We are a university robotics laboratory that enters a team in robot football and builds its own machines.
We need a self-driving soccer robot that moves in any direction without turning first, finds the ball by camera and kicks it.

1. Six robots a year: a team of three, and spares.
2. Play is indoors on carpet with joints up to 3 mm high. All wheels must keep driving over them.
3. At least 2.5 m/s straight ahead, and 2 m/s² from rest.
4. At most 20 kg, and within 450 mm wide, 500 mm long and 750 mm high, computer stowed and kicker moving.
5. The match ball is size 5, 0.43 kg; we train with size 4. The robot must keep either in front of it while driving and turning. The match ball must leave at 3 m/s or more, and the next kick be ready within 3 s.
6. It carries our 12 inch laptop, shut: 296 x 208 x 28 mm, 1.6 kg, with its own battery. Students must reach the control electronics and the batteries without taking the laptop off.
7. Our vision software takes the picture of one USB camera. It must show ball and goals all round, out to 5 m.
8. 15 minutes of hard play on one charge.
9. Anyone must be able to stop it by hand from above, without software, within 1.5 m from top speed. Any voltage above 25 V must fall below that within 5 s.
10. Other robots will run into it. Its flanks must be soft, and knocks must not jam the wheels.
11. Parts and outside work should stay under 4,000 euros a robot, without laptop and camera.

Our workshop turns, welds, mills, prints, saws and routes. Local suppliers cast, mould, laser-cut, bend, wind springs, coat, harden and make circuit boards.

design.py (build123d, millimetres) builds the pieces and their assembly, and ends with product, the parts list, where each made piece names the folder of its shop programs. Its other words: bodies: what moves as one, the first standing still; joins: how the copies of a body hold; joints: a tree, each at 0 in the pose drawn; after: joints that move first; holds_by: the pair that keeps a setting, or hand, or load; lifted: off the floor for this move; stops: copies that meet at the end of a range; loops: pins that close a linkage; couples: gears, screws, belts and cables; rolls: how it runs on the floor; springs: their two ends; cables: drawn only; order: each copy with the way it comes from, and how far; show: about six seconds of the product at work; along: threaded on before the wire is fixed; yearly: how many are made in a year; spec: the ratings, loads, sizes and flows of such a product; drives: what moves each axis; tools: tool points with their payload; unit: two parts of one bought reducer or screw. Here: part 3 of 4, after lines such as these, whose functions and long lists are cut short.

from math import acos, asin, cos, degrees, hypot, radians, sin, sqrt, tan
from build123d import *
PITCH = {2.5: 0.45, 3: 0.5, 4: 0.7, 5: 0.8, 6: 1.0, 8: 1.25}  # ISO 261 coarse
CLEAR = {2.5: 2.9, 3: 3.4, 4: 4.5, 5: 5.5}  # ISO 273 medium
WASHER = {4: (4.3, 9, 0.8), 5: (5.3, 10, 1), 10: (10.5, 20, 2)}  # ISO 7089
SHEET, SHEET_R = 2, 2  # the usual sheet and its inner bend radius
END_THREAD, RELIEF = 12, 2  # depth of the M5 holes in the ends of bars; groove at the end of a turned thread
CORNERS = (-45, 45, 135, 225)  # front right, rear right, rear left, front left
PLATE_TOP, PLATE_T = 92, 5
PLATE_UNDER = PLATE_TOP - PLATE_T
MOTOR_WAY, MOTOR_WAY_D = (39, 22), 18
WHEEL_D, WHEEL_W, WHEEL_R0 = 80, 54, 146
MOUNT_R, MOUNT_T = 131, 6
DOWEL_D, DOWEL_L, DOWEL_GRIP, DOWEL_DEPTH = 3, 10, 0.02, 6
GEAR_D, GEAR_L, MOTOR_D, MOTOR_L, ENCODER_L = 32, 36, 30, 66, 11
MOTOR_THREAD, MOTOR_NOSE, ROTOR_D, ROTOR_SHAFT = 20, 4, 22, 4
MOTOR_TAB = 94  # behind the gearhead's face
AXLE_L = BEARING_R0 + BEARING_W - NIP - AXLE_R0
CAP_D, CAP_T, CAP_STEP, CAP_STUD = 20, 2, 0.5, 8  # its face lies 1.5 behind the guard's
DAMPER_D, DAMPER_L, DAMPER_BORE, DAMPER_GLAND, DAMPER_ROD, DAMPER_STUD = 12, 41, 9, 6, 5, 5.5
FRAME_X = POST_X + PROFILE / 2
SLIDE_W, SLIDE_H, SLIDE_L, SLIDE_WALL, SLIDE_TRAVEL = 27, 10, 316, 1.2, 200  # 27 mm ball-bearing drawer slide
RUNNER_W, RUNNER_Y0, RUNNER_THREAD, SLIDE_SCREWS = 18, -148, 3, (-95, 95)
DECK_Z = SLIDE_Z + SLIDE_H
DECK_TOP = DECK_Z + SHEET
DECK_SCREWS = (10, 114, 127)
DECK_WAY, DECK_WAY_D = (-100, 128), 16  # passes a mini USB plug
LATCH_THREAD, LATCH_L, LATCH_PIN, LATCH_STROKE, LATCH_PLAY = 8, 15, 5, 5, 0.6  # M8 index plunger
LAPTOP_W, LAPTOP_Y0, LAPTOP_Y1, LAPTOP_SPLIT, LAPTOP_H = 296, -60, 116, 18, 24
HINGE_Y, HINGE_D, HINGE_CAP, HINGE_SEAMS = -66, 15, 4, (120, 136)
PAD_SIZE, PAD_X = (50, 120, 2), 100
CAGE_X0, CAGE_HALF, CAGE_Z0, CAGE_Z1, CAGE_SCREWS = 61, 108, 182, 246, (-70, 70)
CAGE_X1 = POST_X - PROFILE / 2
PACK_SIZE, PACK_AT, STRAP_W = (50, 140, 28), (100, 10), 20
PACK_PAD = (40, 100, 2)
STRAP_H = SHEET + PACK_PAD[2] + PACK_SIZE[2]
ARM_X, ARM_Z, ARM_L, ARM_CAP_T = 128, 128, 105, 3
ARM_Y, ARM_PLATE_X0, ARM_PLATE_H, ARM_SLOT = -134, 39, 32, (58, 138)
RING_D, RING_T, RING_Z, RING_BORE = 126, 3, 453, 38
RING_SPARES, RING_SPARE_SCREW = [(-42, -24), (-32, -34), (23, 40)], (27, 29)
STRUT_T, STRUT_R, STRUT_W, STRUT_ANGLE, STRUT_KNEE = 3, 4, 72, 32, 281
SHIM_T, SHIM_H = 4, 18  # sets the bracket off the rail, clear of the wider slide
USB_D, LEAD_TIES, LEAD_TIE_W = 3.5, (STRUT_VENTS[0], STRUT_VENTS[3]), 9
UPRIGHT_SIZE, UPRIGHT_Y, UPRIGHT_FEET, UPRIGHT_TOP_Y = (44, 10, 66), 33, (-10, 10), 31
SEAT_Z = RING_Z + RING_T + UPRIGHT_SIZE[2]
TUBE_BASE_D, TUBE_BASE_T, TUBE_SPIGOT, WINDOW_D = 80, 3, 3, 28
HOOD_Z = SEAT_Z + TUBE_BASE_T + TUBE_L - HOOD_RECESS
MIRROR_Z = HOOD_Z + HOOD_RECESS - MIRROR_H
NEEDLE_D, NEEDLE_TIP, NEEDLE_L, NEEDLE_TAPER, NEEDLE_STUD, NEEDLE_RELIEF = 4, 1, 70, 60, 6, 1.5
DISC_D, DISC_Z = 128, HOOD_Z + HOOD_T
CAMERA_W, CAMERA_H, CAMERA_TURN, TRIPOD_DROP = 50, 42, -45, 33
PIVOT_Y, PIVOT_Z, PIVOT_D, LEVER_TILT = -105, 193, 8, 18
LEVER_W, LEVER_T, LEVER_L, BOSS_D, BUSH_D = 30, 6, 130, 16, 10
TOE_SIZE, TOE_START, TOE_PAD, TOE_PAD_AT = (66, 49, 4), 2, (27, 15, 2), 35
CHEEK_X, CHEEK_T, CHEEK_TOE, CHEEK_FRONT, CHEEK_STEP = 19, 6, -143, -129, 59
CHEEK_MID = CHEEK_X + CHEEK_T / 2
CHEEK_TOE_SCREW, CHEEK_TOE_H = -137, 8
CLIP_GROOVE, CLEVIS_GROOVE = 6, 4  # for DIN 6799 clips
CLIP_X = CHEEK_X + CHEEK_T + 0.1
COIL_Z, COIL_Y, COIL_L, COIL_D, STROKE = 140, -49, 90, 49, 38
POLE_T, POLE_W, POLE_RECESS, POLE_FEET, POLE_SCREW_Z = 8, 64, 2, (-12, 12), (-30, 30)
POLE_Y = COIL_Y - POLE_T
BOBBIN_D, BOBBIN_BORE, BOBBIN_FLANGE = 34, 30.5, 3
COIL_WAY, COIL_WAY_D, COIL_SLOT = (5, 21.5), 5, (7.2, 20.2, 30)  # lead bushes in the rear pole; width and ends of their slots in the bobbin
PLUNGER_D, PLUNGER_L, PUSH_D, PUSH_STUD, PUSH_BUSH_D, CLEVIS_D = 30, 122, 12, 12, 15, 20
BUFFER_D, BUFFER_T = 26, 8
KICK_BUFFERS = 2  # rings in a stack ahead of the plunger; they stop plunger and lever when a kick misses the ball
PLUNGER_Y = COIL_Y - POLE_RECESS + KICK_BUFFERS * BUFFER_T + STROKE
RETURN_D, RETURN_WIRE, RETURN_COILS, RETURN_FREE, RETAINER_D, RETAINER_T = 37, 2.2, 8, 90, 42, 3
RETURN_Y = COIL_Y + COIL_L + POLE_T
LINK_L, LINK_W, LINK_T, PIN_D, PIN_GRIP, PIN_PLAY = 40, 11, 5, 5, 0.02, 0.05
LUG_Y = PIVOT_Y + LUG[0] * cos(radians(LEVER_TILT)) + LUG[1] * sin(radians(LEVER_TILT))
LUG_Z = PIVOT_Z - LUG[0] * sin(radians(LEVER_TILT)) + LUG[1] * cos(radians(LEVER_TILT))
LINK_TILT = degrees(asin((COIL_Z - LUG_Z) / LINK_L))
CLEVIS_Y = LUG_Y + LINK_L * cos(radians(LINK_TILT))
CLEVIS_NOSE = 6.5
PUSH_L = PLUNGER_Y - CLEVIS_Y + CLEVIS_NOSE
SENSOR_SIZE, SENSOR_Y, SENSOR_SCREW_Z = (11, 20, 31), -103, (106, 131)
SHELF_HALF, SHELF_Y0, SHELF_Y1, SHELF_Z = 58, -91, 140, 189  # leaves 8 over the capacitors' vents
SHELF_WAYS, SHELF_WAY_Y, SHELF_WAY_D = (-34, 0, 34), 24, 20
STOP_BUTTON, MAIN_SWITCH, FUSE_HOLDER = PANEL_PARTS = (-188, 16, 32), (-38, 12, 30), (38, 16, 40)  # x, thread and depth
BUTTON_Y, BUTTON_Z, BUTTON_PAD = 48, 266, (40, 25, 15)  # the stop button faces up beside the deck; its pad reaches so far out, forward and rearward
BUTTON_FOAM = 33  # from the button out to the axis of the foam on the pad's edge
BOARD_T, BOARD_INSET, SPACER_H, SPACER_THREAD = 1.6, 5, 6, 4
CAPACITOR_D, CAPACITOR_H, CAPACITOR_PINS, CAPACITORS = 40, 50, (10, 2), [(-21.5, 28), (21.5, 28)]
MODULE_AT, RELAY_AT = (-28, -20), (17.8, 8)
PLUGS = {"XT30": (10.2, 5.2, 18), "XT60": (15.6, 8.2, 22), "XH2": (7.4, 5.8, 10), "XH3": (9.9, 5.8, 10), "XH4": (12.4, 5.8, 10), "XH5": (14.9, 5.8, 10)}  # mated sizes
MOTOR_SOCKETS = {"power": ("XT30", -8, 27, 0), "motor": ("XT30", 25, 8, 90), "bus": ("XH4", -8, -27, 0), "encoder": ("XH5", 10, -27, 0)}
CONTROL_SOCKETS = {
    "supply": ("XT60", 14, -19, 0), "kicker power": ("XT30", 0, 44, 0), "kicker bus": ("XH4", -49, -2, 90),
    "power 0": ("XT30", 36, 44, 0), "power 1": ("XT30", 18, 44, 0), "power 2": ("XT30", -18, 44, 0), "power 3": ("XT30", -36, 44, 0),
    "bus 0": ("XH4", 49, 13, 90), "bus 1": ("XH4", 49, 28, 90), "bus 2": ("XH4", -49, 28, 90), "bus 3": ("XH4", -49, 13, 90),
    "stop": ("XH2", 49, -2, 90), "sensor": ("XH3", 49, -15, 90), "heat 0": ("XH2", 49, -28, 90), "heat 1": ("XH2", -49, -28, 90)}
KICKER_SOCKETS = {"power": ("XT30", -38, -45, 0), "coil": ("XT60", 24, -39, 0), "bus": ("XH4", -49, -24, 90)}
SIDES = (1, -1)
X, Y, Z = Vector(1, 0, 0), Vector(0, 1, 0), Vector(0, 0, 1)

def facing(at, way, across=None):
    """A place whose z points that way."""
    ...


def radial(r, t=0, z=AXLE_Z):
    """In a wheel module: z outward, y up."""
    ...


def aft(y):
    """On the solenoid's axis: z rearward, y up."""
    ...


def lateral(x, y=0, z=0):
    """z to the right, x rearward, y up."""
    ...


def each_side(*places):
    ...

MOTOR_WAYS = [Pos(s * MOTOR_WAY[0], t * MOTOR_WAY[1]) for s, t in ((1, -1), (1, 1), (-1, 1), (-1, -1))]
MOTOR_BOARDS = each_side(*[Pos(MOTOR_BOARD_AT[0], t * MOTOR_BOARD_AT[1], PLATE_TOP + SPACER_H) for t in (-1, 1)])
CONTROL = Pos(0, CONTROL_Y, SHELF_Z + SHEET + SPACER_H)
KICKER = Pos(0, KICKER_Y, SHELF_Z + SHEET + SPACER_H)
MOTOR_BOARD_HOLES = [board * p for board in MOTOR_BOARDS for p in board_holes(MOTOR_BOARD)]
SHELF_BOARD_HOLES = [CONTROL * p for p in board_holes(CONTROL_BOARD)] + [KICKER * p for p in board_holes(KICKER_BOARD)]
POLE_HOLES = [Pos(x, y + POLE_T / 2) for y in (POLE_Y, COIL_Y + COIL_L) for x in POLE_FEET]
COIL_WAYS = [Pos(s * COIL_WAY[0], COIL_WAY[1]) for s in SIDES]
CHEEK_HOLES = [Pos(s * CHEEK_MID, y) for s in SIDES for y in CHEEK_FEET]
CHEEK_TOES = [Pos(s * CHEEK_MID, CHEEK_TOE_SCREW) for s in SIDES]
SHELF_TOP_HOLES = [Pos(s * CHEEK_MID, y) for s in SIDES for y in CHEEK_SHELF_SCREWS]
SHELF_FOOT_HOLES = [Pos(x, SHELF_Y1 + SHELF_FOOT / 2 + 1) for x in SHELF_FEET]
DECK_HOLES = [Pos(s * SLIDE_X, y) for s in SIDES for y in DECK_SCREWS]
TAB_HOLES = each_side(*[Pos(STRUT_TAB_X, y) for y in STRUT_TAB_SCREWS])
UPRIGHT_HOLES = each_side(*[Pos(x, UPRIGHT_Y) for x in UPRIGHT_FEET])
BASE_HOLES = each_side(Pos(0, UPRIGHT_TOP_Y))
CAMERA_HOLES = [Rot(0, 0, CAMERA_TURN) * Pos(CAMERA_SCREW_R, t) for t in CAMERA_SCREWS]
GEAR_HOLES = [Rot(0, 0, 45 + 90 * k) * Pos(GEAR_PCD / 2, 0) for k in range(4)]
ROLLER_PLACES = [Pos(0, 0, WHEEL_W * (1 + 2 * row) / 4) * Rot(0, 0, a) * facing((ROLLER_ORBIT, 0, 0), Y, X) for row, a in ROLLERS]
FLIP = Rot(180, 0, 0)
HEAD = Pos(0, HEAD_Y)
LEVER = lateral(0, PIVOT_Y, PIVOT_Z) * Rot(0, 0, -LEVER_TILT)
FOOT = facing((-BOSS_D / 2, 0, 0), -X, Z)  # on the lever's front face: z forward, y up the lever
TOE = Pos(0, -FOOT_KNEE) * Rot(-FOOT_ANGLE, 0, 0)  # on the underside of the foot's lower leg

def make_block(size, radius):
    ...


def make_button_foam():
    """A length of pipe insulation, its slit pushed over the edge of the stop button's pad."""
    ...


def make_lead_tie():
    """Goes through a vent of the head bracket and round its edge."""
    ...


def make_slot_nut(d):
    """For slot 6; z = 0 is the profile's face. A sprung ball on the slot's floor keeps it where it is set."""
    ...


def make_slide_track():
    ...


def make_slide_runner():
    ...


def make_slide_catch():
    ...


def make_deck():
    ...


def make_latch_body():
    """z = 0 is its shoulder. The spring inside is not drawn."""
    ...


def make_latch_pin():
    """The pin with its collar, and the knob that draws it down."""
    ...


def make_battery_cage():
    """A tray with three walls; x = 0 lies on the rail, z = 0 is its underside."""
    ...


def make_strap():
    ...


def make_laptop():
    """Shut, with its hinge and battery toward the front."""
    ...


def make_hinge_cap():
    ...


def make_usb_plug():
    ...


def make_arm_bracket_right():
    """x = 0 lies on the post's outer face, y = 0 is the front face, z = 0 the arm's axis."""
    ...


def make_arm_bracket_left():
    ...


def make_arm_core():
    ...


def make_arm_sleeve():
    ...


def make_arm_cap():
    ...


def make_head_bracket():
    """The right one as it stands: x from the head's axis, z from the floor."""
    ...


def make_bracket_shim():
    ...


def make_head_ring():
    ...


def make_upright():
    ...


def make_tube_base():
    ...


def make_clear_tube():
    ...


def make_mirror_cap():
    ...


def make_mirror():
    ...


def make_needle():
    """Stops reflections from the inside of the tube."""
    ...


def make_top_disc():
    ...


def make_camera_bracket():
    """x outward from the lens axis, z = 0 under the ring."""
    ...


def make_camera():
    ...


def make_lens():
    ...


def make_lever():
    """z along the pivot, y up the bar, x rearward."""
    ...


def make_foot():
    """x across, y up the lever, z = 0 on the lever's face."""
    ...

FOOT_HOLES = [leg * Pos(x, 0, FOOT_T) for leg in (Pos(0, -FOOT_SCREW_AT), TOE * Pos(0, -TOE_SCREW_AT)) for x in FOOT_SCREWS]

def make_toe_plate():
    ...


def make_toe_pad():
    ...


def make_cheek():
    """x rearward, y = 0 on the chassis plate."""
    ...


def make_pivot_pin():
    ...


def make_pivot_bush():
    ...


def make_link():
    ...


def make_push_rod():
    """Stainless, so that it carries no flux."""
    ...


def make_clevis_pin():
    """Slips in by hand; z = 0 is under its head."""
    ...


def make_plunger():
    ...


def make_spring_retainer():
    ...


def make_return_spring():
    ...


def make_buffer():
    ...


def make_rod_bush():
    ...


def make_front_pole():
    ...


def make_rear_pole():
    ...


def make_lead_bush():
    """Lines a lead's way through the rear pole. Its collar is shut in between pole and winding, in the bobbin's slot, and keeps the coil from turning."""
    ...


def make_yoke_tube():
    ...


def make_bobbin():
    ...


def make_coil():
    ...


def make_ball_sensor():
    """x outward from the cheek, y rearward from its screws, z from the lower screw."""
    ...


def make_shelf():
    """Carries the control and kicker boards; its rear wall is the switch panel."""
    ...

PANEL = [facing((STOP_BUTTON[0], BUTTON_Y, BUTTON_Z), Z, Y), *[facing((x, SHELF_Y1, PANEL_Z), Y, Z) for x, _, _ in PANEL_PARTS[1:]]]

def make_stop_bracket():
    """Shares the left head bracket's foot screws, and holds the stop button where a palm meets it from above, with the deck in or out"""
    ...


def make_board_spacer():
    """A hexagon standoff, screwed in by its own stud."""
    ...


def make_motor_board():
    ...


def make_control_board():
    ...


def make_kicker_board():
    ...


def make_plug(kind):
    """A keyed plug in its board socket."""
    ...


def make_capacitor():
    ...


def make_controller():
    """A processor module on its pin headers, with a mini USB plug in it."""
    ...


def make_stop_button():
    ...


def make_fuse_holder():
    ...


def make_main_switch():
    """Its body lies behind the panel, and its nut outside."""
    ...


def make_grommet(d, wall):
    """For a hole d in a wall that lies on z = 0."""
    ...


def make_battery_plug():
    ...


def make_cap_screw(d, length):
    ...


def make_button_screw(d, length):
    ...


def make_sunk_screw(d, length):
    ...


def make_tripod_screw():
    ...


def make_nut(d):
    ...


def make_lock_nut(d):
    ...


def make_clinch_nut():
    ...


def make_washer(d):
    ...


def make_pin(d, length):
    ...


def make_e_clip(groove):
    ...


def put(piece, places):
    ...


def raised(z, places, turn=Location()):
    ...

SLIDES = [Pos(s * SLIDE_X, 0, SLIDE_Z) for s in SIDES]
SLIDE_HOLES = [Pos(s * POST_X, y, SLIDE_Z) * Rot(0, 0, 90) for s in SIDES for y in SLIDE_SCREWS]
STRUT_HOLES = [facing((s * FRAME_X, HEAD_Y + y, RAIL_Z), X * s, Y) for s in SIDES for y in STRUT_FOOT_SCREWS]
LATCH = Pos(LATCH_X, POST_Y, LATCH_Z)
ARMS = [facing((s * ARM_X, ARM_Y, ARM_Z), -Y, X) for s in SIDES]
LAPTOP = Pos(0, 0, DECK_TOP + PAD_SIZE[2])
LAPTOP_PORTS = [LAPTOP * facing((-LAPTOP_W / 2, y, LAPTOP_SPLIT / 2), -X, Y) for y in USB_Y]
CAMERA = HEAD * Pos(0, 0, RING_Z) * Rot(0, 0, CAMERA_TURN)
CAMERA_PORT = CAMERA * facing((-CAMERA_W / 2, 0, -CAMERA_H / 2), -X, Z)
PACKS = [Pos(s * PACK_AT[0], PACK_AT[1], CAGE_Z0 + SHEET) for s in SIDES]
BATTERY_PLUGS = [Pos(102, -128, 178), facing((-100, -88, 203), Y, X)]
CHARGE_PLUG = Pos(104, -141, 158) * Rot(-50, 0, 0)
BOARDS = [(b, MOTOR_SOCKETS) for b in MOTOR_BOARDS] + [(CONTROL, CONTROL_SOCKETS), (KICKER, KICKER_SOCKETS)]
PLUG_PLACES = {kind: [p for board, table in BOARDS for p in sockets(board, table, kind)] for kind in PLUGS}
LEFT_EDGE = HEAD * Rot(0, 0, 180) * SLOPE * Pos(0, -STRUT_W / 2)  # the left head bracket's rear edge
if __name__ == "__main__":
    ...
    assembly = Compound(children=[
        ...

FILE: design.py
        LATCH * make_latch_body(),  # Latch body-1
        LATCH * make_latch_pin(),  # Latch pin-1
        *put(make_slide_track(), SLIDES),  # Slide track
        *put(make_slide_runner(), SLIDES),  # Slide runner
        *put(make_slide_catch(), SLIDES),  # Slide catch
        *put(make_slot_nut(3), SLIDE_HOLES),  # Slide nut
        *put(make_button_screw(3, 6), raised(SLIDE_WALL, SLIDE_HOLES)),  # Slide screw
        Pos(0, 0, DECK_Z) * make_deck(),  # Deck-1
        *put(make_cap_screw(3, 5), raised(DECK_TOP, DECK_HOLES)),  # Deck screw
        Pos(*DECK_WAY, DECK_Z) * make_grommet(DECK_WAY_D, SHEET),  # Deck grommet-1
        *put(make_block(PAD_SIZE, 3), [Pos(s * PAD_X, (LAPTOP_Y0 + LAPTOP_Y1) / 2, DECK_TOP) for s in SIDES]),  # Laptop pad
        LAPTOP * make_laptop(),  # Laptop-1
        *put(make_hinge_cap(), [LAPTOP * facing((s * (LAPTOP_W / 2 - HINGE_CAP), HINGE_Y, LAPTOP_H - 4), X * s) for s in SIDES]),  # Laptop hinge cap
        *put(make_usb_plug(), [*LAPTOP_PORTS, CAMERA_PORT]),  # USB plug
        *put(make_battery_cage(), each_side(Pos(CAGE_X1, 0, CAGE_Z0))),  # Battery cage
        *put(make_block(PACK_PAD, 3), PACKS),  # Battery pad
        *put(make_block(PACK_SIZE, 3), raised(PACK_PAD[2], PACKS)),  # Battery
        *put(make_strap(), each_side(Pos(PACK_AT[0], 0, CAGE_Z0 + STRAP_H / 2))),  # Battery strap
        *put(make_battery_plug(), BATTERY_PLUGS),  # Battery plug
        CHARGE_PLUG * make_battery_plug(),  # Charge plug-1
        Pos(FRAME_X, ARM_Y, ARM_Z) * make_arm_bracket_right(),  # Arm bracket right-1
        Pos(-FRAME_X, ARM_Y, ARM_Z) * make_arm_bracket_left(),  # Arm bracket left-1
        *put(make_arm_core(), ARMS),  # Arm core
        *put(make_arm_sleeve(), ARMS),  # Arm sleeve
        *put(make_arm_cap(), [p * Pos(0, 0, ARM_L) for p in ARMS]),  # Arm cap
        *put(make_button_screw(5, 12), [p * Pos(0, 0, ARM_L + ARM_CAP_T) for p in ARMS]),  # Arm cap screw
        *put(make_washer(5), [p * FLIP * Pos(0, 0, SHEET) for p in ARMS]),  # Arm washer
        *put(make_cap_screw(5, 12), [p * FLIP * Pos(0, 0, SHEET + WASHER[5][2]) for p in ARMS]),  # Arm screw
        *put(make_head_bracket(), [HEAD * p for p in each_side(Pos())]),  # Head bracket
        *put(make_bracket_shim(), STRUT_HOLES[1::3]),  # Bracket shim
        *put(make_cap_screw(4, 12), [p * Pos(0, 0, SHIM_T + STRUT_T) for p in STRUT_HOLES[:3]]),  # Right bracket screw
        *put(make_cap_screw(4, 14), [p * Pos(0, 0, SHIM_T + STRUT_T + SHEET) for p in STRUT_HOLES[3:]]),  # Left bracket screw
        HEAD * Pos(0, 0, RING_Z) * make_head_ring(),  # Head ring-1
        *put(make_cap_screw(4, 12), [HEAD * p for p in raised(RING_Z + RING_T, TAB_HOLES)]),  # Ring screw
        *put(make_lock_nut(4), [HEAD * p for p in raised(RING_Z - STRUT_T, TAB_HOLES, FLIP)]),  # Ring nut
        HEAD * Pos(*RING_SPARE_SCREW, RING_Z + RING_T) * make_cap_screw(3, 8),  # Spare screw-1
        HEAD * Pos(*RING_SPARE_SCREW, RING_Z) * FLIP * make_lock_nut(3),  # Spare nut-1
        *put(make_lead_tie(), [LEFT_EDGE * Pos(along, 0) * Rot(0, 0, 90) for along in LEAD_TIES]),  # Lead tie
        *put(make_upright(), [HEAD * p for p in each_side(Pos(0, UPRIGHT_Y, RING_Z + RING_T))]),  # Upright
        *put(make_cap_screw(3, 10), [HEAD * p for p in raised(RING_Z, UPRIGHT_HOLES, FLIP)]),  # Upright screw
        HEAD * Pos(0, 0, SEAT_Z) * make_tube_base(),  # Tube base-1
        *put(make_cap_screw(2.5, 12), [HEAD * p for p in raised(SEAT_Z + TUBE_BASE_T + TUBE_SPIGOT, BASE_HOLES)]),  # Tube base screw
        HEAD * Pos(0, 0, SEAT_Z + TUBE_BASE_T) * make_clear_tube(),  # Clear tube-1
        HEAD * Pos(0, 0, HOOD_Z) * make_mirror_cap(),  # Mirror cap-1
        HEAD * Pos(0, 0, MIRROR_Z) * make_mirror(),  # Mirror-1
        HEAD * Pos(0, 0, DISC_Z + SHEET) * make_sunk_screw(4, 18),  # Mirror screw-1
        HEAD * Pos(0, 0, MIRROR_Z) * make_needle(),  # Needle-1
        HEAD * Pos(0, 0, DISC_Z) * make_top_disc(),  # Top disc-1
        CAMERA * make_camera_bracket(),  # Camera bracket-1
        *put(make_cap_screw(3, 10), [HEAD * p for p in raised(RING_Z + RING_T, CAMERA_HOLES)]),  # Camera bracket screw
        *put(make_lock_nut(3), [HEAD * p for p in raised(RING_Z - SHEET, CAMERA_HOLES, FLIP)]),  # Camera bracket nut
        CAMERA * make_camera(),  # Camera-1
        CAMERA * make_lens(),  # Lens-1
        CAMERA * lateral(CAMERA_W / 2 + SHEET, 0, -TRIPOD_DROP) * make_tripod_screw(),  # Tripod screw-1
        *put(make_cheek(), [lateral(x, 0, PLATE_TOP) for x in (CHEEK_X, -CHEEK_X - CHEEK_T)]),  # Cheek
        *put(make_cap_screw(3, 12), raised(PLATE_UNDER, CHEEK_HOLES, FLIP) + raised(PLATE_TOP + CHEEK_TOE_H, CHEEK_TOES)),  # Cheek screw
        lateral(0, PIVOT_Y, PIVOT_Z) * make_pivot_pin(),  # Pivot pin-1
        *put(make_e_clip(CLIP_GROOVE), [facing((s * CLIP_X, PIVOT_Y, PIVOT_Z), X * s, Y) for s in SIDES]),  # Pivot clip
        LEVER * make_lever(),  # Kick lever-1
        *put(make_pivot_bush(), [facing((s * LEVER_W / 2, PIVOT_Y, PIVOT_Z), X * s) for s in SIDES]),  # Pivot bush
        LEVER * FOOT * make_foot(),  # Kick foot-1
        LEVER * FOOT * TOE * make_toe_plate(),  # Toe plate-1
        LEVER * FOOT * TOE * Pos(0, -TOE_PAD_AT) * make_toe_pad(),  # Toe pad-1
        *put(make_sunk_screw(3, 8), [LEVER * FOOT * p for p in FOOT_HOLES[:2]]),  # Foot screw
        *put(make_sunk_screw(3, 6), [LEVER * FOOT * p for p in FOOT_HOLES[2:]]),  # Toe screw
        lateral(-LEVER_W / 2, LUG_Y, LUG_Z) * make_pin(PIN_D, LEVER_W),  # Lever pin-1
        lateral(-LINK_T / 2, LUG_Y, LUG_Z) * Rot(0, 0, LINK_TILT) * make_link(),  # Link-1
        facing((-CLEVIS_D / 2, CLEVIS_Y, COIL_Z), -X) * make_clevis_pin(),  # Clevis pin-1
        facing((CLEVIS_D / 2 + 0.1, CLEVIS_Y, COIL_Z), X, -Z) * make_e_clip(CLEVIS_GROOVE),  # Clevis clip-1
        aft(CLEVIS_Y - CLEVIS_NOSE) * make_push_rod(),  # Push rod-1
        aft(PLUNGER_Y) * make_plunger(),  # Plunger-1
        aft(PLUNGER_Y + PLUNGER_L) * make_spring_retainer(),  # Spring retainer-1
        aft(PLUNGER_Y + PLUNGER_L + RETAINER_T) * make_cap_screw(5, 12),  # Retainer screw-1
        aft(RETURN_Y) * make_return_spring(),  # Return spring-1
        aft(POLE_Y) * make_front_pole(),  # Front pole-1
        aft(POLE_Y) * make_rod_bush(),  # Rod bush-1
        *put(make_buffer(), [aft(POLE_Y - BUFFER_T), *[aft(COIL_Y - POLE_RECESS + k * BUFFER_T) for k in range(KICK_BUFFERS)]]),  # Buffer
        aft(COIL_Y) * make_bobbin(),  # Bobbin-1
        aft(COIL_Y + BOBBIN_FLANGE) * make_coil(),  # Coil-1
        aft(COIL_Y) * make_yoke_tube(),  # Yoke tube-1
        aft(COIL_Y + COIL_L) * make_rear_pole(),  # Rear pole-1
        *put(make_lead_bush(), [aft(COIL_Y + COIL_L) * p for p in COIL_WAYS]),  # Lead bush
        *put(make_cap_screw(4, 12), raised(PLATE_UNDER, POLE_HOLES, FLIP)),  # Pole screw
        *put(make_cap_screw(3, 14), [aft(COIL_Y) * Pos(s * CHEEK_MID, z) for s in SIDES for z in POLE_SCREW_Z]),  # Front pole screw
        Pos(CHEEK_X + CHEEK_T, SENSOR_Y, SENSOR_SCREW_Z[0]) * make_ball_sensor(),  # Ball sensor-1
        *put(make_cap_screw(3, 16), [lateral(CHEEK_X + CHEEK_T + SENSOR_SIZE[0], SENSOR_Y, z) for z in SENSOR_SCREW_Z]),  # Sensor screw
        Pos() * make_shelf(),  # Shelf-1
        *put(make_button_screw(3, 8), raised(SHELF_Z + SHEET, SHELF_TOP_HOLES)),  # Shelf screw
        *put(make_cap_screw(4, 6), raised(PLATE_TOP + SHEET, SHELF_FOOT_HOLES)),  # Shelf foot screw
        *put(make_clinch_nut(), raised(-SPACER_H - SHEET, SHELF_BOARD_HOLES, FLIP)),  # Shelf nut
        *put(make_grommet(SHELF_WAY_D, SHEET), [Pos(x, SHELF_WAY_Y, SHELF_Z) for x in SHELF_WAYS]),  # Shelf grommet
        *put(make_grommet(MOTOR_WAY_D, PLATE_T), raised(PLATE_UNDER, MOTOR_WAYS)),  # Chassis grommet
        Pos() * make_stop_bracket(),  # Stop bracket-1
        facing((STOP_BUTTON[0] - BUTTON_FOAM, BUTTON_Y - BUTTON_PAD[1], BUTTON_Z - SHEET / 2), Y, X) * make_button_foam(),  # Button foam-1
        PANEL[0] * make_stop_button(),  # Stop button-1
        PANEL[1] * make_main_switch(),  # Main switch-1
        PANEL[2] * make_fuse_holder(),  # Fuse holder-1
        *put(make_nut(16), [p * FLIP * Pos(0, 0, SHEET) for p in PANEL[::2]]),  # Panel nut
        PANEL[1] * make_nut(12),  # Switch nut-1
        *put(make_motor_board(), MOTOR_BOARDS),  # Motor board
        CONTROL * make_control_board(),  # Control board-1
        KICKER * make_kicker_board(),  # Kicker board-1
        *put(make_board_spacer(), raised(-SPACER_H, MOTOR_BOARD_HOLES + SHELF_BOARD_HOLES)),  # Board spacer
        *put(make_cap_screw(3, 5), raised(BOARD_T, MOTOR_BOARD_HOLES + SHELF_BOARD_HOLES)),  # Board screw
        *put(make_plug("XT30"), PLUG_PLACES["XT30"]),  # XT30 plug
        *put(make_plug("XT60"), PLUG_PLACES["XT60"]),  # XT60 plug
        *put(make_plug("XH2"), PLUG_PLACES["XH2"]),  # XH2 plug
        *put(make_plug("XH3"), PLUG_PLACES["XH3"]),  # XH3 plug
        *put(make_plug("XH4"), PLUG_PLACES["XH4"]),  # XH4 plug
        *put(make_plug("XH5"), PLUG_PLACES["XH5"]),  # XH5 plug
        *put(make_capacitor(), [KICKER * Pos(*p, BOARD_T) for p in CAPACITORS]),  # Kick capacitor
        CONTROL * Pos(*MODULE_AT, BOARD_T) * make_controller(),  # Controller-1
    ])


# ================================================================ wiring
RED, BLACK, GREY = "red rubber", "black rubber", "dark grey rubber"
MODULES = [f"module {k + 1}" for k in range(4)]
WHEELS = [f"wheel {k + 1}" for k in range(4)]
ROTORS = [f"rotor {k + 1}" for k in range(4)]

HARNESS_Z, UNDER_SHELF = SHELF_Z + 38, SHELF_Z - 9  # where leads cross over the boards, and under them
OUTWARD = [Vector(cos(radians(a)), sin(radians(a))) for a in CORNERS]


def spot(place, x=0, y=0, z=0):
    return (place * Pos(x, y, z)).position


def level(point, z):
    return Vector(point.X, point.Y, z)


def cable(d, finish, *corners):
    """A cable along these corners, each rounded as widely as its legs allow. A body's name holds for the corners after it."""
    body, bodies, points = "chassis", [], []
    for corner in corners:
        if isinstance(corner, str):
            body = corner
        else:
            bodies.append(body), points.append(Vector(corner))
    legs = [b - a for a, b in zip(points, points[1:])]
    ways = [leg.normalized() for leg in legs]
    turns = [0, *(tan(radians(a.get_angle(b)) / 2) for a, b in zip(ways, ways[1:])), 0]
    room = [leg.length / max(a + b, 1e-6) for leg, a, b in zip(legs, turns, turns[1:])]
    through = [(bodies[0], points[0], ways[0])]
    for k in range(1, len(points) - 1):
        reach = min(room[k - 1], room[k], 10 * d) * turns[k]
        through += [(bodies[k], points[k] - ways[k - 1] * reach, ways[k - 1]), (bodies[k], points[k] + ways[k] * reach, ways[k])]
    through = [a for a, b in zip(through, [None, *through]) if b is None or (a[1] - b[1]).length > 1 and (a[1] - points[-1]).length > 1]
    return {"d": d, "finish": finish, "through": [[b, list(p), list(w)] for b, p, w in [*through, (bodies[-1], points[-1], ways[-1])]]}


def terminal(board, table, name, pole=0):
    """Where a lead leaves its plug; pole 1 is plus, -1 minus."""
    kind, x, y, turn = table[name]
    return spot(board * Pos(x, y, BOARD_T) * Rot(0, 0, turn), pole * PLUGS[kind][0] / 4, 0, PLUGS[kind][2])


def control(name, pole=0):
    return terminal(CONTROL, CONTROL_SOCKETS, name, pole)


def kicker(name, pole=0):
    return terminal(KICKER, KICKER_SOCKETS, name, pole)


def over(a, b, z):
    """Up or down from a to the height z, across, and on to b."""
    return [level(a, z), level(b, z)]


def shelf_way(k, x, y):
    return Vector(SHELF_WAYS[k] + x, SHELF_WAY_Y + y, SHELF_Z)


def tab(k, s):
    return spot(PANEL[k], 0, 4 * s, -PANEL_PARTS[k][2])


def wheel_cables(k):
    module, board, way = Rot(0, 0, CORNERS[k]) * radial(MOUNT_R), MOTOR_BOARDS[k], MOTOR_WAYS[k].position
    hand, end = (1 if way.X > 0 else -1), (1 if way.Y > 0 else -1)
    for pole, colour in ((1, RED), (-1, BLACK)):
        start, up = spot(module, 3 * pole, MOTOR_D / 2 + 3, -MOTOR_TAB), way + Vector(2.5 * pole, 3 * end)
        plug = terminal(board, MOTOR_SOCKETS, "motor", pole)
        yield cable(2.2, colour, MODULES[k], start, level(start, 66), "chassis", level(up, 79), *over(up, plug, 134), plug)
        source, down = control(f"power {k}", pole), shelf_way(1 + hand, 1.3 * pole - 3 * hand * end, 3.5)
        plug = terminal(board, MOTOR_SOCKETS, "power", pole)
        yield cable(2.2, colour, source, *over(source, down, HARNESS_Z), *over(down, plug, 158 + 3 * end), plug)
    start, up = spot(module, 0, MOTOR_D / 2 + 3, -GEAR_L - MOTOR_L - ENCODER_L / 2), way + Vector(-hand, -2 * end)
    plug = terminal(board, MOTOR_SOCKETS, "encoder")
    yield cable(3, GREY, MODULES[k], start, level(start, 65), "chassis", level(up, 78), *over(up, plug, 126), plug)
    source, down, plug = control(f"bus {k}"), shelf_way(1 + hand, 3 * hand * end, -1), terminal(board, MOTOR_SOCKETS, "bus")
    yield cable(3, GREY, source, *over(source, down, HARNESS_Z - 5 * end), *over(down, plug, 148), plug)


def kicker_cables():
    for pole, colour in ((1, RED), (-1, BLACK)):
        a, b = control("kicker power", pole), kicker("power", pole)
        yield cable(2.2, colour, a, *over(a, b, HARNESS_Z + 1), b)
        a, down, b = kicker("coil", pole), shelf_way(1, 1.5 + 2 * pole, 3 - 1.5 * pole), Vector(COIL_WAY[0] * pole, RETURN_Y - POLE_T - BOBBIN_FLANGE, COIL_Z + COIL_WAY[1])
        yield cable(2.6, colour, a, *over(a, down, HARNESS_Z + 5), *over(down, b + Y * 22, UNDER_SHELF), b + Y * 22, b)
    a, b = control("kicker bus"), kicker("bus")
    yield cable(3, GREY, a, *over(a, b, HARNESS_Z + 9), b)
    a, up, b = Vector(CHEEK_X + CHEEK_T + 6, SENSOR_Y - 9, SENSOR_SCREW_Z[1] + 3), shelf_way(2, 0, -5.5), control("sensor")
    yield cable(3, BLACK, a, level(a, 176), (POLE_W / 2 + 6, POLE_Y, 176), level(up, 176), up, *over(up, b, HARNESS_Z + 9), b)


def supply_cables():
    right, left = BATTERY_PLUGS
    face, z = PACK_AT[1] - PACK_SIZE[1] / 2, left.position.Z
    for pole, colour in ((1, RED), (-1, BLACK)):
        top, bottom, charge = spot(right, 3 * pole, 0, 10), spot(right, 5 * pole, -1, -10), spot(CHARGE_PLUG, 5 * pole, 0, 10)
        yield cable(3, colour, (top.X, face, z), level(top, z), top)
        yield cable(3, colour, (left.position.X - 3 * pole, face, z), spot(left, -3 * pole, 0, 10))
        yield cable(1.2, colour, bottom, spot(CHARGE_PLUG, 5 * pole, 0, 13), charge)
    plus, minus, supply = spot(left, -3, 0, -10), spot(left, 3, 0, -10), control("supply", -1)
    series, feed = spot(right, -2, 2, -10), spot(right, 2, 2, -10)
    yield cable(3, RED, plus, plus - Y * 20, (-120, -121, 160), (-95, -121, 122), (-36, -121, 140), (-34, -122, 197), (40, -124, 199), (56, -108, 150), (80, -116, 135), level(series, 145), series)
    yield cable(3, BLACK, minus, minus - Y * 19, (-42, -114, 172), (-30, -112, HARNESS_Z + 9), level(supply, HARNESS_Z + 9), supply)
    yield cable(3, RED, feed, level(feed, 150), (90, -90, 150), (54, -60, 174), (54, 50, 174), tab(2, 1) - Y * 20, tab(2, 1))
    yield cable(3, RED, tab(2, -1), tab(2, -1) - Y * 14, tab(1, 1) - Y * 24, tab(1, 1))
    up, plug = shelf_way(1, -4, -3), control("supply", 1)
    yield cable(3, RED, tab(1, -1), tab(1, -1) - Y * 40, (-24, 48, UNDER_SHELF - 2), level(up, UNDER_SHELF - 2), up, *over(up, plug, HARNESS_Z + 13), plug)
    for s in SIDES:
        up, plug = shelf_way(0, s, -5.5), control("stop", s)
        yield cable(1.6, BLACK, tab(0, s), *over(tab(0, s), up, CAGE_Z0 - 9 + s), *over(up, plug, HARNESS_Z - 3), plug)
    a, b = Vector(84, face, z), control("heat 0")
    yield cable(2.4, BLACK, a, a - Y * 20, *over(a - Y * 20, b, 238), b)
    a, b = Vector(-114, face, z + 4), control("heat 1")
    yield cable(2.4, RED, a, a - Y * 60, (-62, -121, 213), (-14, -112, 232), (-24, -88, 242), level(b, 242), b)


def usb_cables():
    camera, first, second = spot(CAMERA_PORT, z=12), *(spot(port, z=12) for port in LAPTOP_PORTS)
    strut = [spot(LEFT_EDGE, along, LEAD_TIE_W / 2, -STRUT_T - USB_D / 2) for along in (70, LEAD_TIES[-1] + 14)]
    out = first.X - 3.5 * USB_D  # both leads hang in loops for the deck's travel
    yield cable(USB_D, BLACK, camera, spot(CAMERA_PORT, z=28), *strut, (-160, 52, 288), (-163, 70, 276), (out - 14, 70, 250), (out - 14, 58, 130), "deck", (out, first.Y, 130), (out, first.Y, first.Z), first)
    way, module = Vector(*DECK_WAY, DECK_Z), spot(CONTROL, MODULE_AT[0], MODULE_AT[1] + 37.5, BOARD_T + 12)
    yield cable(USB_D, BLACK, "deck", second, (out, second.Y, second.Z), (out, 128, 274), level(way, 280), level(way, 262), level(way, 235), "chassis", level(way, 115), (-68, 126, 115), (-68, 126, HARNESS_Z),
                (-53, 112, HARNESS_Z + 5), (-53, 22, HARNESS_Z + 13), level(module + Y * 13, HARNESS_Z + 13), module + Y * 13, module)


# ================================================================ pieces
AL, AL_SHEET, STEEL, STAINLESS = "aluminium 6061-T6", "aluminium 5052-H32", "free-cutting steel 11SMnPb30", "stainless steel 304"
HARD_STAINLESS, RUBBER = "stainless steel 420", "rubber NBR"
ANODISED, BRIGHT, ZINC, FOAM_BLACK = "black anodised", "aluminium", "zinc steel", "#26282a foam"
MOTOR = "brushed DC motor 24 V 60 W, 30 mm, with 500-line encoder"
GEARHEAD = "planetary gearbox 32 mm, 14:1"
OMNI = "double omni wheel 80 mm with six polyurethane rollers"
DAMPER = "oil damper 12 mm, 150 N s/m, with M4 studs, bump rubber and cushioned rebound stop"
SLIDE = "ball-bearing drawer slide 27 x 10 with M3 tapped runner and 22 N hold-in catch"
INDEX_PLUNGER = "spring-loaded index plunger M8, pin 5 x 5, with knob"
NOTEBOOK = "12 inch laptop with its own battery"


def thread(d, start, end, male=False, pitch=None):
    return {"male": male, "d": d, "pitch": pitch or PITCH[d], "from": list(start), "to": list(end)}


def made(name, material, finish, **more):
    return name, {"folder": name.lower().replace(" ", "_"), "material": material, "finish": finish, **more}


def unit(name, bought, material, finish, grams, **more):
    return name, {"bought": bought, "material": material, "finish": finish, "grams": grams, **more}


def standard(name, size, finish=ZINC):
    return name, {"bought": size, "finish": finish}


PANEL_THREAD = [thread(16, (0, 0, 0), (0, 0, -14), True, 1)]
PIECES = dict([
    made("Chassis plate", AL, ANODISED), made("Module base", AL, ANODISED), made("Motor mount", AL, ANODISED), made("Bearing plate", AL, ANODISED),
    made("Wheel guard", AL_SHEET, ANODISED), made("Travel stop", AL, ANODISED), made("Wheel spacer", AL, BRIGHT),
    made("Axle", STEEL, "blackened steel", threads=[thread(4, (0, 0, AXLE_L), (0, 0, AXLE_L - CAP_STUD - 2))]),
    made("Axle cap", STEEL, "blackened steel", threads=[thread(4, (0, 0, -RELIEF), (0, 0, -CAP_STUD), True)]),
    made("Guide rod", "hardened shaft steel", "steel"), made("Wheel spring", "spring steel", "blackened steel"),
    made("Skirt", AL_SHEET, ANODISED), made("Bumper", "foam", FOAM_BLACK), made("Corner foam", "foam", FOAM_BLACK), made("Button foam", "foam", FOAM_BLACK), made("Deflector", AL_SHEET, BRIGHT),
    made("Post", "aluminium 6063-T6", ANODISED), made("Rail", "aluminium 6063-T6", ANODISED), made("Deck", AL_SHEET, ANODISED), made("Battery cage", AL_SHEET, ANODISED),
    made("Latch block", AL, ANODISED), made("Bracket shim", AL, ANODISED), made("Stop bracket", AL_SHEET, ANODISED),
    made("Arm bracket right", HARD_STAINLESS, "stainless steel"), made("Arm bracket left", HARD_STAINLESS, "stainless steel"),
    made("Arm core", AL, BRIGHT), made("Arm sleeve", "foam", "#3a3e42 foam"), made("Arm cap", AL, BRIGHT),
    made("Head bracket", AL_SHEET, ANODISED), made("Head ring", AL, ANODISED), made("Upright", AL, ANODISED), made("Tube base", AL, ANODISED),
    made("Clear tube", "acrylic", "clear"), made("Mirror cap", AL, ANODISED), made("Top disc", AL, BRIGHT), made("Camera bracket", AL_SHEET, ANODISED),
    made("Mirror", AL, "chrome", threads=[thread(3, (0, 0, 0), (0, 0, NEEDLE_STUD + 1))]),
    made("Needle", AL, ANODISED, threads=[thread(3, (0, 0, NEEDLE_RELIEF), (0, 0, NEEDLE_STUD), True)]),
    made("Cheek", AL, ANODISED), made("Pivot pin", "stainless steel 303", "stainless steel"), made("Kick lever", "aluminium 7075-T6", ANODISED), made("Pivot bush", "phosphor bronze", "bronze"),
    made("Kick foot", HARD_STAINLESS, "stainless steel"), made("Toe plate", AL, ANODISED), made("Toe pad", RUBBER, "light grey rubber"), made("Link", "phosphor bronze", "bronze"),
    made("Push rod", "stainless steel 303", "stainless steel", threads=[thread(6, (0, 0, PUSH_L + RELIEF), (0, 0, PUSH_L + PUSH_STUD), True)]),
    made("Plunger", STEEL, ZINC, threads=[thread(6, (0, 0, 0), (0, 0, PUSH_STUD + 2))]),
    made("Spring retainer", STAINLESS, "stainless steel"), made("Return spring", "spring steel", "blackened steel"),
    made("Front pole", "mild steel S235", "blackened steel"), made("Rear pole", "mild steel S235", "blackened steel"), made("Yoke tube", "mild steel S235", "blackened steel"),
    made("Rod bush", "phosphor bronze", "bronze"), made("Buffer", RUBBER, "black rubber"), made("Bobbin", "acetal (POM)", "white plastic"), made("Shelf", AL_SHEET, ANODISED),
    made("Motor board", "FR4", "green plastic"), made("Control board", "FR4", "green plastic"), made("Kicker board", "FR4", "green plastic"),
    unit("Gearhead", GEARHEAD, "steel", "steel", 85, threads=[*(thread(3, spot(p), spot(p, z=-6)) for p in GEAR_HOLES), thread(MOTOR_THREAD, (0, 0, -GEAR_L), (0, 0, MOTOR_NOSE - GEAR_L), pitch=0.75)]),
    unit("Gearhead shaft", GEARHEAD, "steel", "steel", 55), unit("Sun pinion", GEARHEAD, "steel", "steel", 2),
    unit("Motor", MOTOR, "steel", "blackened steel", 195, threads=[thread(MOTOR_THREAD, (0, 0, 0), (0, 0, MOTOR_NOSE), True, 0.75)]),
    unit("Motor rotor", MOTOR, "copper", "copper", 65), unit("Encoder", MOTOR, "plastic", "black plastic", 12),
    unit("Omni wheel", OMNI, "PA6-GF30", "black plastic", 70), unit("Roller", OMNI, "polyurethane", "#303234 rubber", 18),
    unit("Key", "parallel key DIN 6885 A 4x4x25", "steel", "steel", 3),
    unit("Linear bushing", "flanged linear ball bushing LMH10LUU", "steel", "steel", 90),
    unit("Damper", DAMPER, "aluminium", ANODISED, 11, threads=[thread(4, (0, 0, 0), (0, 0, -DAMPER_STUD), True)]),
    unit("Damper rod", DAMPER, "steel", "steel", 6, threads=[thread(4, (0, 0, 0), (0, 0, DAMPER_STUD), True)]), unit("Damper rubber", DAMPER, "rubber", "black rubber", 0.5),
    unit("Latch body", INDEX_PLUNGER, "steel", ZINC, 8, threads=[thread(LATCH_THREAD, (0, 0, 0), (0, 0, LATCH_L), True)]), unit("Latch pin", INDEX_PLUNGER, "steel", "black plastic", 9),
    unit("Lead bush", "nylon insulating bush 3.2 x 5 x 9 with 7 mm collar", "PA6", "white plastic", 0.2),
    unit("Clevis pin", "headed clevis pin 5 h9 x 23, grooved for a DIN 6799 4 clip", "steel", "steel", 4),
    unit("Link tie", "cable tie 2.5 x 200", "PA6", "white plastic", 0.6, flexible=True), unit("Anchor tie", "cable tie 2.5 x 250", "PA6", "white plastic", 0.7, flexible=True),
    unit("Lead tie", "cable tie 2.5 x 100", "PA6", "black plastic", 0.3, flexible=True),
    unit("Slot nut", "slot nut M4 with spring ball, for slot 6", "steel", ZINC, 4, threads=[thread(4, (0, 0, -0.4), (0, 0, -5.4))]),
    unit("Slide nut", "slot nut M3 with spring ball, for slot 6", "steel", ZINC, 4.2, threads=[thread(3, (0, 0, -0.4), (0, 0, -5.4))]),
    unit("Slide track", SLIDE, "steel", "blackened steel", 150), unit("Slide catch", SLIDE, "acetal", "white plastic", 1),
    unit("Slide runner", SLIDE, "steel", "dark grey paint", 75, threads=[thread(3, (0, y, SLIDE_H), (0, y, SLIDE_H - RUNNER_THREAD)) for y in DECK_SCREWS]),
    unit("Deck grommet", "rubber grommet 16 x 2", "rubber", "black rubber", 0.9), unit("Shelf grommet", "rubber grommet 20 x 2", "rubber", "black rubber", 1.2),
    unit("Chassis grommet", "rubber grommet 18 x 5", "rubber", "black rubber", 1.4),
    unit("Laptop pad", "self-adhesive hook-and-loop tape 50 x 120", "PA6", "black plastic", 6),
    unit("Laptop", NOTEBOOK, "plastic", "#0c0d10 plastic", 1590), unit("Laptop hinge cap", NOTEBOOK, "plastic", "chrome", 2),
    unit("USB plug", "USB plug, moulded on its lead", "plastic", "black plastic", 4),
    unit("Battery", "lithium-ion pack 11.1 V 5 Ah 30 A with protection board and thermistor", "plastic", "dark grey plastic", 400),
    unit("Battery pad", "self-adhesive hook-and-loop tape 40 x 100", "PA6", "black plastic", 4),
    unit("Battery strap", "hook-and-loop strap 20 x 250", "fabric", "grey plastic", 4, flexible=True),
    unit("Battery plug", "keyed two-pole battery plug and socket 30 A", "PA6", "white plastic", 7), unit("Charge plug", "fused charging lead 5 A with keyed two-pole plug", "PA6", "white plastic", 4),
    unit("Camera", "USB colour camera 5 V 2.5 W, C-mount", "aluminium", "black paint", 165,
         threads=[thread(25.4, (0, 0, 0), (0, 0, -6), pitch=0.794), thread(6.35, (CAMERA_W / 2, 0, -TRIPOD_DROP), (CAMERA_W / 2 - 8, 0, -TRIPOD_DROP), pitch=1.27)]),
    unit("Lens", "C-mount varifocal lens 4 to 12 mm", "aluminium", "black paint", 85, threads=[thread(25.4, (0, 0, 0), (0, 0, -4), True, 0.794)]),
    unit("Tripod screw", "button head screw 1/4-20 x 5/16", "steel", "blackened steel", 4, threads=[thread(6.35, (0, 0, 0), (0, 0, -8), True, 1.27)]),
    unit("Coil", "enamelled copper wire 1.25 mm, 49 m, wound as a 57 V pulse coil of 372 turns and 0.7 ohm", "copper", "copper", 535),
    unit("Ball sensor", "infrared proximity sensor 5 V", "plastic", "black plastic", 12),
    unit("Stop button", "latching emergency stop button 16 mm, 24 V 3 A", "plastic", "#c0281e plastic", 18, threads=PANEL_THREAD),
    unit("Main switch", "toggle switch 12 mm, 32 V 30 A", "plastic", "black plastic", 22, threads=[thread(12, (0, 0, -SHEET), (0, 0, 9), True, 0.75)]),
    unit("Fuse holder", "panel fuse holder with 25 A fuse, 32 V", "plastic", "black plastic", 12, threads=PANEL_THREAD),
    unit("Board spacer", "hexagon standoff M3 x 6, male and female", "brass", "brass", 1.3, threads=[thread(3, (0, 0, 0), (0, 0, -SPACER_H), True), thread(3, (0, 0, SPACER_H), (0, 0, SPACER_H - SPACER_THREAD))]),
    unit("XT30 plug", "XT30 connector, plug and board socket, 15 A", "PA6", "yellow plastic", 2), unit("XT60 plug", "XT60 connector, plug and board socket, 30 A", "PA6", "yellow plastic", 7),
    *[unit(f"XH{n} plug", f"JST XH connector, {n}-pin plug and board socket, 3 A", "PA6", "white plastic", 0.2 * n) for n in (2, 3, 4, 5)],
    unit("Kick capacitor", "snap-in capacitor 18000 uF 63 V, 40 x 50", "aluminium", "dark blue plastic", 90),
    unit("Controller", "Arduino Nano controller module 5 V with its USB plug", "FR4", "dark blue plastic", 12),
    standard("Bearing inner ring", "BEARING 688", "steel"), standard("Bearing outer ring", "BEARING 688", "steel"),
    standard("Gearhead screw", "ISO10642 M3x10"), standard("Axle set screw", "ISO4026 M4x6"), standard("Mount screw", "ISO10642 M3x12"), standard("Bearing plate screw", "ISO10642 M3x12"),
    standard("Guard screw", "ISO7380 M3x8", finish="blackened steel"), standard("Rod screw", "ISO10642 M4x12"), standard("Bushing screw", "ISO4762 M4x6"), standard("Stop screw", "ISO4762 M4x12"),
    standard("Dowel", f"ISO2338 {DOWEL_D}x{DOWEL_L}"), standard("Spring washer", "ISO7089 M10"), standard("Skirt screw", "ISO4762 M4x14"), standard("Skirt nut", "ISO10511 M4"),
    standard("Post screw", "ISO4762 M5x16"), standard("Rail screw", "ISO4762 M5x25"), standard("Slot washer", "ISO7089 M4"), standard("Slot screw", "ISO4762 M4x8"),
    standard("Slide screw", "ISO7380 M3x6"), standard("Deck screw", "ISO4762 M3x5"), standard("Latch screw", "ISO4762 M4x12"),
    standard("Right bracket screw", "ISO4762 M4x12"), standard("Left bracket screw", "ISO4762 M4x14"), standard("Spare screw", "ISO4762 M3x8"), standard("Spare nut", "ISO10511 M3"),
    standard("Arm cap screw", "ISO7380 M5x12"), standard("Arm washer", "ISO7089 M5"), standard("Arm screw", "ISO4762 M5x12"),
    standard("Ring screw", "ISO4762 M4x12"), standard("Ring nut", "ISO10511 M4"), standard("Upright screw", "ISO4762 M3x10"), standard("Tube base screw", "ISO4762 M2.5x12", finish="blackened steel"),
    standard("Mirror screw", "ISO10642 M4x18", finish="blackened steel"),
    standard("Camera bracket screw", "ISO4762 M3x10"), standard("Camera bracket nut", "ISO10511 M3"),
    standard("Cheek screw", "ISO4762 M3x12"), standard("Pivot clip", f"DIN6799 {CLIP_GROOVE}"), standard("Foot screw", "ISO10642 M3x8"), standard("Toe screw", "ISO10642 M3x6"),
    standard("Lever pin", f"ISO2338 5x{LEVER_W}"), standard("Clevis clip", f"DIN6799 {CLEVIS_GROOVE}"), standard("Retainer screw", "ISO4762 M5x12"),
    standard("Pole screw", "ISO4762 M4x12"), standard("Front pole screw", "ISO4762 M3x14"), standard("Sensor screw", "ISO4762 M3x16"),
    standard("Shelf screw", "ISO7380 M3x8"), standard("Shelf foot screw", "ISO4762 M4x6"), standard("Shelf nut", "CLINCH M3"),
    standard("Panel nut", "ISO4035 M16x1"), standard("Switch nut", "ISO4035 M12x0.75"), standard("Board screw", "ISO4762 M3x5"),
])


# ================================================================ bodies, joins and order of assembly
def copies(name, count=1, lot=0):
    """The names of a piece's copies: the lot-th set of so many."""
    return [f"{name}-{lot * count + n + 1}" for n in range(count)]


def lot_of(lot, counts):
    return [copy for name, count in counts.items() for copy in copies(name, count, lot)]


def ones(*names):
    return [f"{name}-1" for name in names]


def step(names, way=None, travel=20, **more):
    return {"put": names, **({"from": list(way), "travel": travel} if way else {}), **more}


def group(name, *steps):
    return {"group": name, "steps": list(steps)}


def board_plugs():
    """For each board, the plugs that are soldered to it."""
    count = dict.fromkeys(PLUGS, 0)
    for board, (_, table) in zip(copies("Motor board", 4) + ones("Control board", "Kicker board"), BOARDS):
        plugs = []
        for kind, *_ in table.values():
            count[kind] += 1
            plugs.append(f"{kind} plug-{count[kind]}")
        yield board, plugs + {"Control board-1": ones("Controller"), "Kicker board-1": copies("Kick capacitor", 2)}.get(board, [])


def module_steps(k):
    out, across = OUTWARD[k], Z.cross(OUTWARD[k])

    def these(name, count=1):
        return copies(name, count, k)

    return [
        # Motor, encoder, pinion and gearhead are delivered as one gearmotor; here they go together in steps
        # The pinion is pressed on while the shaft's tail stands bare on the anvil; the encoder's cap follows
        group(f"motor {k + 1}", step(these("Motor") + these("Motor rotor")), step(these("Sun pinion"), out), step(these("Encoder"), -out)),
        group(f"outer bearing {k + 1}", step(these("Bearing plate")), step(these("Bearing inner ring") + these("Bearing outer ring"), out)),
        group(f"drive {k + 1}", step(these("Motor mount")), step(these("Gearhead") + these("Gearhead shaft"), -out, 40), step(these("Gearhead screw", 4), out), step([f"@motor {k + 1}"], -out),
              step(these("Axle"), out, 30), step(these("Axle set screw"), Z), step(these("Key"), Z), step(these("Omni wheel") + these("Roller", 6), out, 70), step(these("Wheel spacer"), out),
              step([f"@outer bearing {k + 1}"], out)),
        group(MODULES[k], step(these("Module base")), step(these("Dowel", 4), Z), step([f"@drive {k + 1}"], Z, 40), step(these("Mount screw", 3), -Z), step(these("Bearing plate screw", 2), -Z),
              *[step(lot_of(2 * k + n, dict.fromkeys(("Damper", "Damper rod", "Damper rubber"), 1)), Z, 70) for n in (0, 1)], step(these("Travel stop", 2), Z),
              step(these("Guide rod", 2), Z, 70), step(these("Rod screw", 2), -Z), step(these("Wheel guard"), out, 100), step(these("Guard screw", 4)[:2], across),
              *([step(ones("Deflector"), -across)] if k == 0 else []), step(these("Guard screw", 4)[2:], -across),
              step(these("Axle cap"), out), step(these("Corner foam"), out), step(these("Wheel spring", 2), Z, 90), step(these("Spring washer", 2), Z, 70)),
        # The bushings and stops are screwed down only now, when they have lined up on their rods
        step(these("Linear bushing", 2), Z, 60), step([f"@{MODULES[k]}"], -Z, 100), step(these("Stop screw", 4), Z), step(these("Bushing screw", 4), Z),
    ]


def slot_steps(nuts, way):
    """Washers and screws into these slot nuts."""
    return [step([f"{name}-{n - len(STRUT_HOLES)}" for n in nuts], way, 12) for name in ("Slot washer", "Slot screw")]


ARM_BRACKETS = ("Arm bracket right", "Arm bracket left")
ARM_RANGE = [x - ARM_X + s * (CLEAR[5] - 5) / 2 for x, s in zip(ARM_SLOT, (-1, 1))]
STRUT_NUTS, CAGE_NUTS, ARM_NUTS, LATCH_NUTS = ((1, 2, 3), (4, 5, 6)), ((7, 8), (9, 10)), ((11, 12), (13, 14)), (15, 16)
FOOT_WAY, TOE_WAY = (spot(place, z=1) - spot(place) for place in (LEVER * FOOT, LEVER * FOOT * TOE))
CAMERA_WAY = spot(CAMERA, 1) - spot(CAMERA)
KICKER_STEPS = [
    group("front pole", step(ones("Front pole")), step(ones("Rod bush"), -Y), step(["Buffer-1"], -Y), step(["Buffer-2"], Y), step(["Buffer-3"], Y)),
    step(["@front pole"], Z), step(copies("Pole screw", 2), -Z),
    # The linkage is built on the bench, and its pivot pin lines the cheeks up before they are screwed down
    group("lever", step(ones("Kick lever")), step(["Pivot bush-1"], X), step(["Pivot bush-2"], -X), step(ones("Link"), Y, 30), step(ones("Lever pin"), X, 35),
          step(ones("Kick foot"), FOOT_WAY), step(copies("Foot screw", 2), FOOT_WAY), step(ones("Toe plate"), -TOE_WAY - Y * 0.8), step(copies("Toe screw", 2), TOE_WAY), step(ones("Toe pad"), TOE_WAY),
          step(ones("Push rod"), Y), step(ones("Clevis pin"), -X, 30), step(ones("Clevis clip"), Z),
          step(ones("Pivot pin"), X, 60), step(["Cheek-1"], X), step(["Cheek-2"], -X), step(copies("Pivot clip", 2), -Y)),
    step(["@lever"], -Y, 130), step(copies("Front pole screw", 4), Y), step(copies("Cheek screw", 4), -Z), step(copies("Cheek screw", 2, 2), Z),
    # The coil's leads stand out to the rear, through the bobbin's slots and the pole's bushes; the tube comes from the front
    group("rear pole", step(ones("Rear pole")), step(copies("Lead bush", 2), -Y)),
    group("coil", step(ones("Bobbin")), step(ones("Coil"), in_place="wound"), step(ones("Yoke tube"), -Y, 110), step(["@rear pole"], Y)),
    step(["@coil"], Y, 70), step(copies("Pole screw", 2, 1), -Z), step(ones("Plunger"), Y, 70), step(ones("Return spring"), Y, 70), step(ones("Spring retainer"), Y), step(ones("Retainer screw"), Y),
    step(ones("Ball sensor"), X), step(copies("Sensor screw", 2), X),
]
BOARD_STEPS = [
    *[group(board, step([board]), step(parts, Z)) for board, parts in board_plugs()],
    step(copies("Board spacer", 16), Z), *[step([f"@{board}"], Z, 130) for board in copies("Motor board", 4)], step(copies("Board screw", 16), Z),
    group("shelf", step(ones("Shelf")), step(copies("Shelf nut", 8), -Z), step(copies("Shelf grommet", 3), Z),
          step(ones("Fuse holder"), Y, 45), step(["Panel nut-2"], -Y, 45), step(ones("Main switch"), -Y, 40), step(ones("Switch nut"), Y, 30)),
    step(["@shelf"], Z, 125), step(copies("Shelf screw", 4), Z), step(copies("Shelf foot screw", 2), Z),
    step(copies("Board spacer", 8, 2), Z), step(["@Control board-1"], Z), step(["@Kicker board-1"], Z), step(copies("Board screw", 8, 2), Z),
]
HEAD_STEPS = [
    group("mirror", step(ones("Mirror cap")), step(ones("Mirror"), -Z), step(ones("Mirror screw"), Z, 25), step(ones("Needle"), -Z)),
    group("camera", step(ones("Camera")), step(ones("Lens"), Z), step(["USB plug-3"], -CAMERA_WAY)),
    group("head", step(ones("Head ring")), step(ones("Spare screw"), Z), step(ones("Spare nut"), -Z), step(copies("Upright", 2), Z), step(copies("Upright screw", 4), -Z), step(ones("Tube base"), Z), step(copies("Tube base screw", 2), Z),
          step(ones("Camera bracket"), -Z), step(copies("Camera bracket screw", 2), Z), step(copies("Camera bracket nut", 2), -Z, 50), step(["@camera"], -Z, 115), step(ones("Tripod screw"), CAMERA_WAY),
          step(copies("Head bracket", 2), -Z), step(copies("Ring screw", 6), Z), step(copies("Ring nut", 6), -Z),
          step(ones("Clear tube"), Z, 150), step(["@mirror"], Z, 140), step(ones("Top disc"), Z, 40)),
    group("stop", step(ones("Stop bracket")), step(ones("Stop button"), Z, 45), step(["Panel nut-1"], -Z, 45), step(ones("Button foam"), -X, 30)),
    step(["@head"], Z, 80), step(copies("Right bracket screw", 3), X), step(["@stop"], -X), step(copies("Left bracket screw", 3), -X), step(copies("Lead tie", 2), in_place="tied"),
]
POST_STEPS = [
    group("latch post", step(ones("Post")), *[step([f"Slot nut-{n}"], Z, 50) for n in LATCH_NUTS], step(ones("Latch block"), -X), step(copies("Latch screw", 2), -X),
          step(ones("Latch body", "Latch pin"), -Z, 25)),
    step(["@latch post"], Z), step(copies("Post", 4)[1:], Z), step(copies("Post screw", 4), -Z),
]


def side_steps(k):
    s, nuts = SIDES[k], [f"Slot nut-{n}" for n in STRUT_NUTS[k][::-1] + CAGE_NUTS[k][::-1]] + copies("Slide nut", 2, k)[::-1]
    return [
        *[step([f"Slot nut-{n}"], Z, 130) for n in ARM_NUTS[k]],
        group(f"rail {k + 1}", step(copies("Rail", 1, k)), *[step([nut], -Y, 250) for nut in nuts], step(copies("Bracket shim", 1, k), X * s)),
        step([f"@rail {k + 1}"], Z, 40), step(copies("Rail screw", 2, k), Z, 40),
        group(f"battery {k + 1}", step(copies("Battery cage", 1, k)), step(copies("Battery pad", 1, k), Z, 70), step(copies("Battery", 1, k), Z, 70), step(copies("Battery strap", 1, k), in_place="tied")),
        step([f"@battery {k + 1}"], Z, 80), *slot_steps(CAGE_NUTS[k], X * -s), step(copies("Battery plug", 1, k), -Y, 60),
        step(lot_of(k, {"Slide track": 1, "Slide runner": 1, "Slide catch": 1}), Z), step(copies("Slide screw", 2, k), Z),
        group(f"arm {k + 1}", step(ones(ARM_BRACKETS[k])), step(copies("Arm core", 1, k), -Y), step(copies("Arm washer", 1, k), Y), step(copies("Arm screw", 1, k), Y),
              step(copies("Arm sleeve", 1, k), -Y, 110), step(copies("Arm cap", 1, k), -Y), step(copies("Arm cap screw", 1, k), -Y)),
        step([f"@arm {k + 1}"], -Y, 60), *slot_steps(ARM_NUTS[k], X * s),
        *[step([name], X * s, 60) for name in copies("Bumper", 4, k)], *[step([name], in_place="tied") for name in copies("Link tie", 3, k) + copies("Anchor tie", 2, k)],
    ]


# Every screw in a tapped hole or slot nut gets medium thread locker; joins lists it only for the threads that turn or take the kick
ORDER = [
    step(ones("Chassis plate")), step(copies("Chassis grommet", 4), Z), step(copies("Skirt", 2), -Z), step(copies("Skirt screw", 4), Z), step(copies("Skirt nut", 4), -Z),
    *KICKER_STEPS, *BOARD_STEPS, *POST_STEPS, *[s for k in range(4) for s in module_steps(k)],
    *side_steps(0), *side_steps(1), step(ones("Charge plug"), -Y, 60),
    step(ones("Deck"), Z), step(copies("Deck screw", 6), Z), step(ones("Deck grommet"), Z), step(copies("Laptop pad", 2), Z),
    step(ones("Laptop") + copies("Laptop hinge cap", 2), Z), step(copies("USB plug", 2), -X), *HEAD_STEPS,
]
ROLLER_JOINTS = [(f"roller {k + 1}.{n + 1}", k, Rot(0, 0, a) * radial(WHEEL_R0) * place) for k, a in enumerate(CORNERS) for n, place in enumerate(ROLLER_PLACES)]
SPRUNG = {"Module base": 1, "Motor mount": 1, "Bearing plate": 1, "Wheel guard": 1, "Corner foam": 1, "Gearhead": 1, "Motor": 1, "Encoder": 1, "Gearhead screw": 4, "Bearing outer ring": 1,
          "Mount screw": 3, "Bearing plate screw": 2, "Guard screw": 4, "Guide rod": 2, "Rod screw": 2, "Dowel": 4, "Damper": 2}
TURNING = {"Gearhead shaft": 1, "Axle": 1, "Axle set screw": 1, "Key": 1, "Omni wheel": 1, "Wheel spacer": 1, "Bearing inner ring": 1, "Axle cap": 1}

product = {
    "name": "Omnidirectional soccer robot",
    "yearly": 6,  # a university lab builds a team of three and its spares
    "pieces": PIECES,
    "bodies": {
        "chassis": ones("Chassis plate"),
        **{MODULES[k]: lot_of(k, SPRUNG) + (ones("Deflector") if k == 0 else []) for k in range(4)},
        **{WHEELS[k]: lot_of(k, TURNING) for k in range(4)},
        **{ROTORS[k]: lot_of(k, {"Motor rotor": 1, "Sun pinion": 1}) for k in range(4)},
        **{name: [f"Roller-{n + 1}"] for n, (name, _, _) in enumerate(ROLLER_JOINTS)},
        "plunger": ones("Plunger", "Push rod", "Clevis pin", "Clevis clip", "Spring retainer", "Retainer screw"),
        "link": ones("Link"),
        "lever": ones("Kick lever", "Kick foot", "Toe plate", "Toe pad", "Lever pin") + copies("Pivot bush", 2) + copies("Foot screw", 2) + copies("Toe screw", 2),
        **{f"arm {k + 1}": lot_of(k, dict.fromkeys(("Arm core", "Arm sleeve", "Arm cap", "Arm cap screw", "Arm washer", "Arm screw"), 1)) for k in (0, 1)},
        "latch": ones("Latch pin"),
        "deck": ones("Deck", "Deck grommet", "Laptop") + lot_of(0, {"Slide runner": 2, "Deck screw": 6, "Laptop pad": 2, "Laptop hinge cap": 2, "USB plug": 2}),
    },
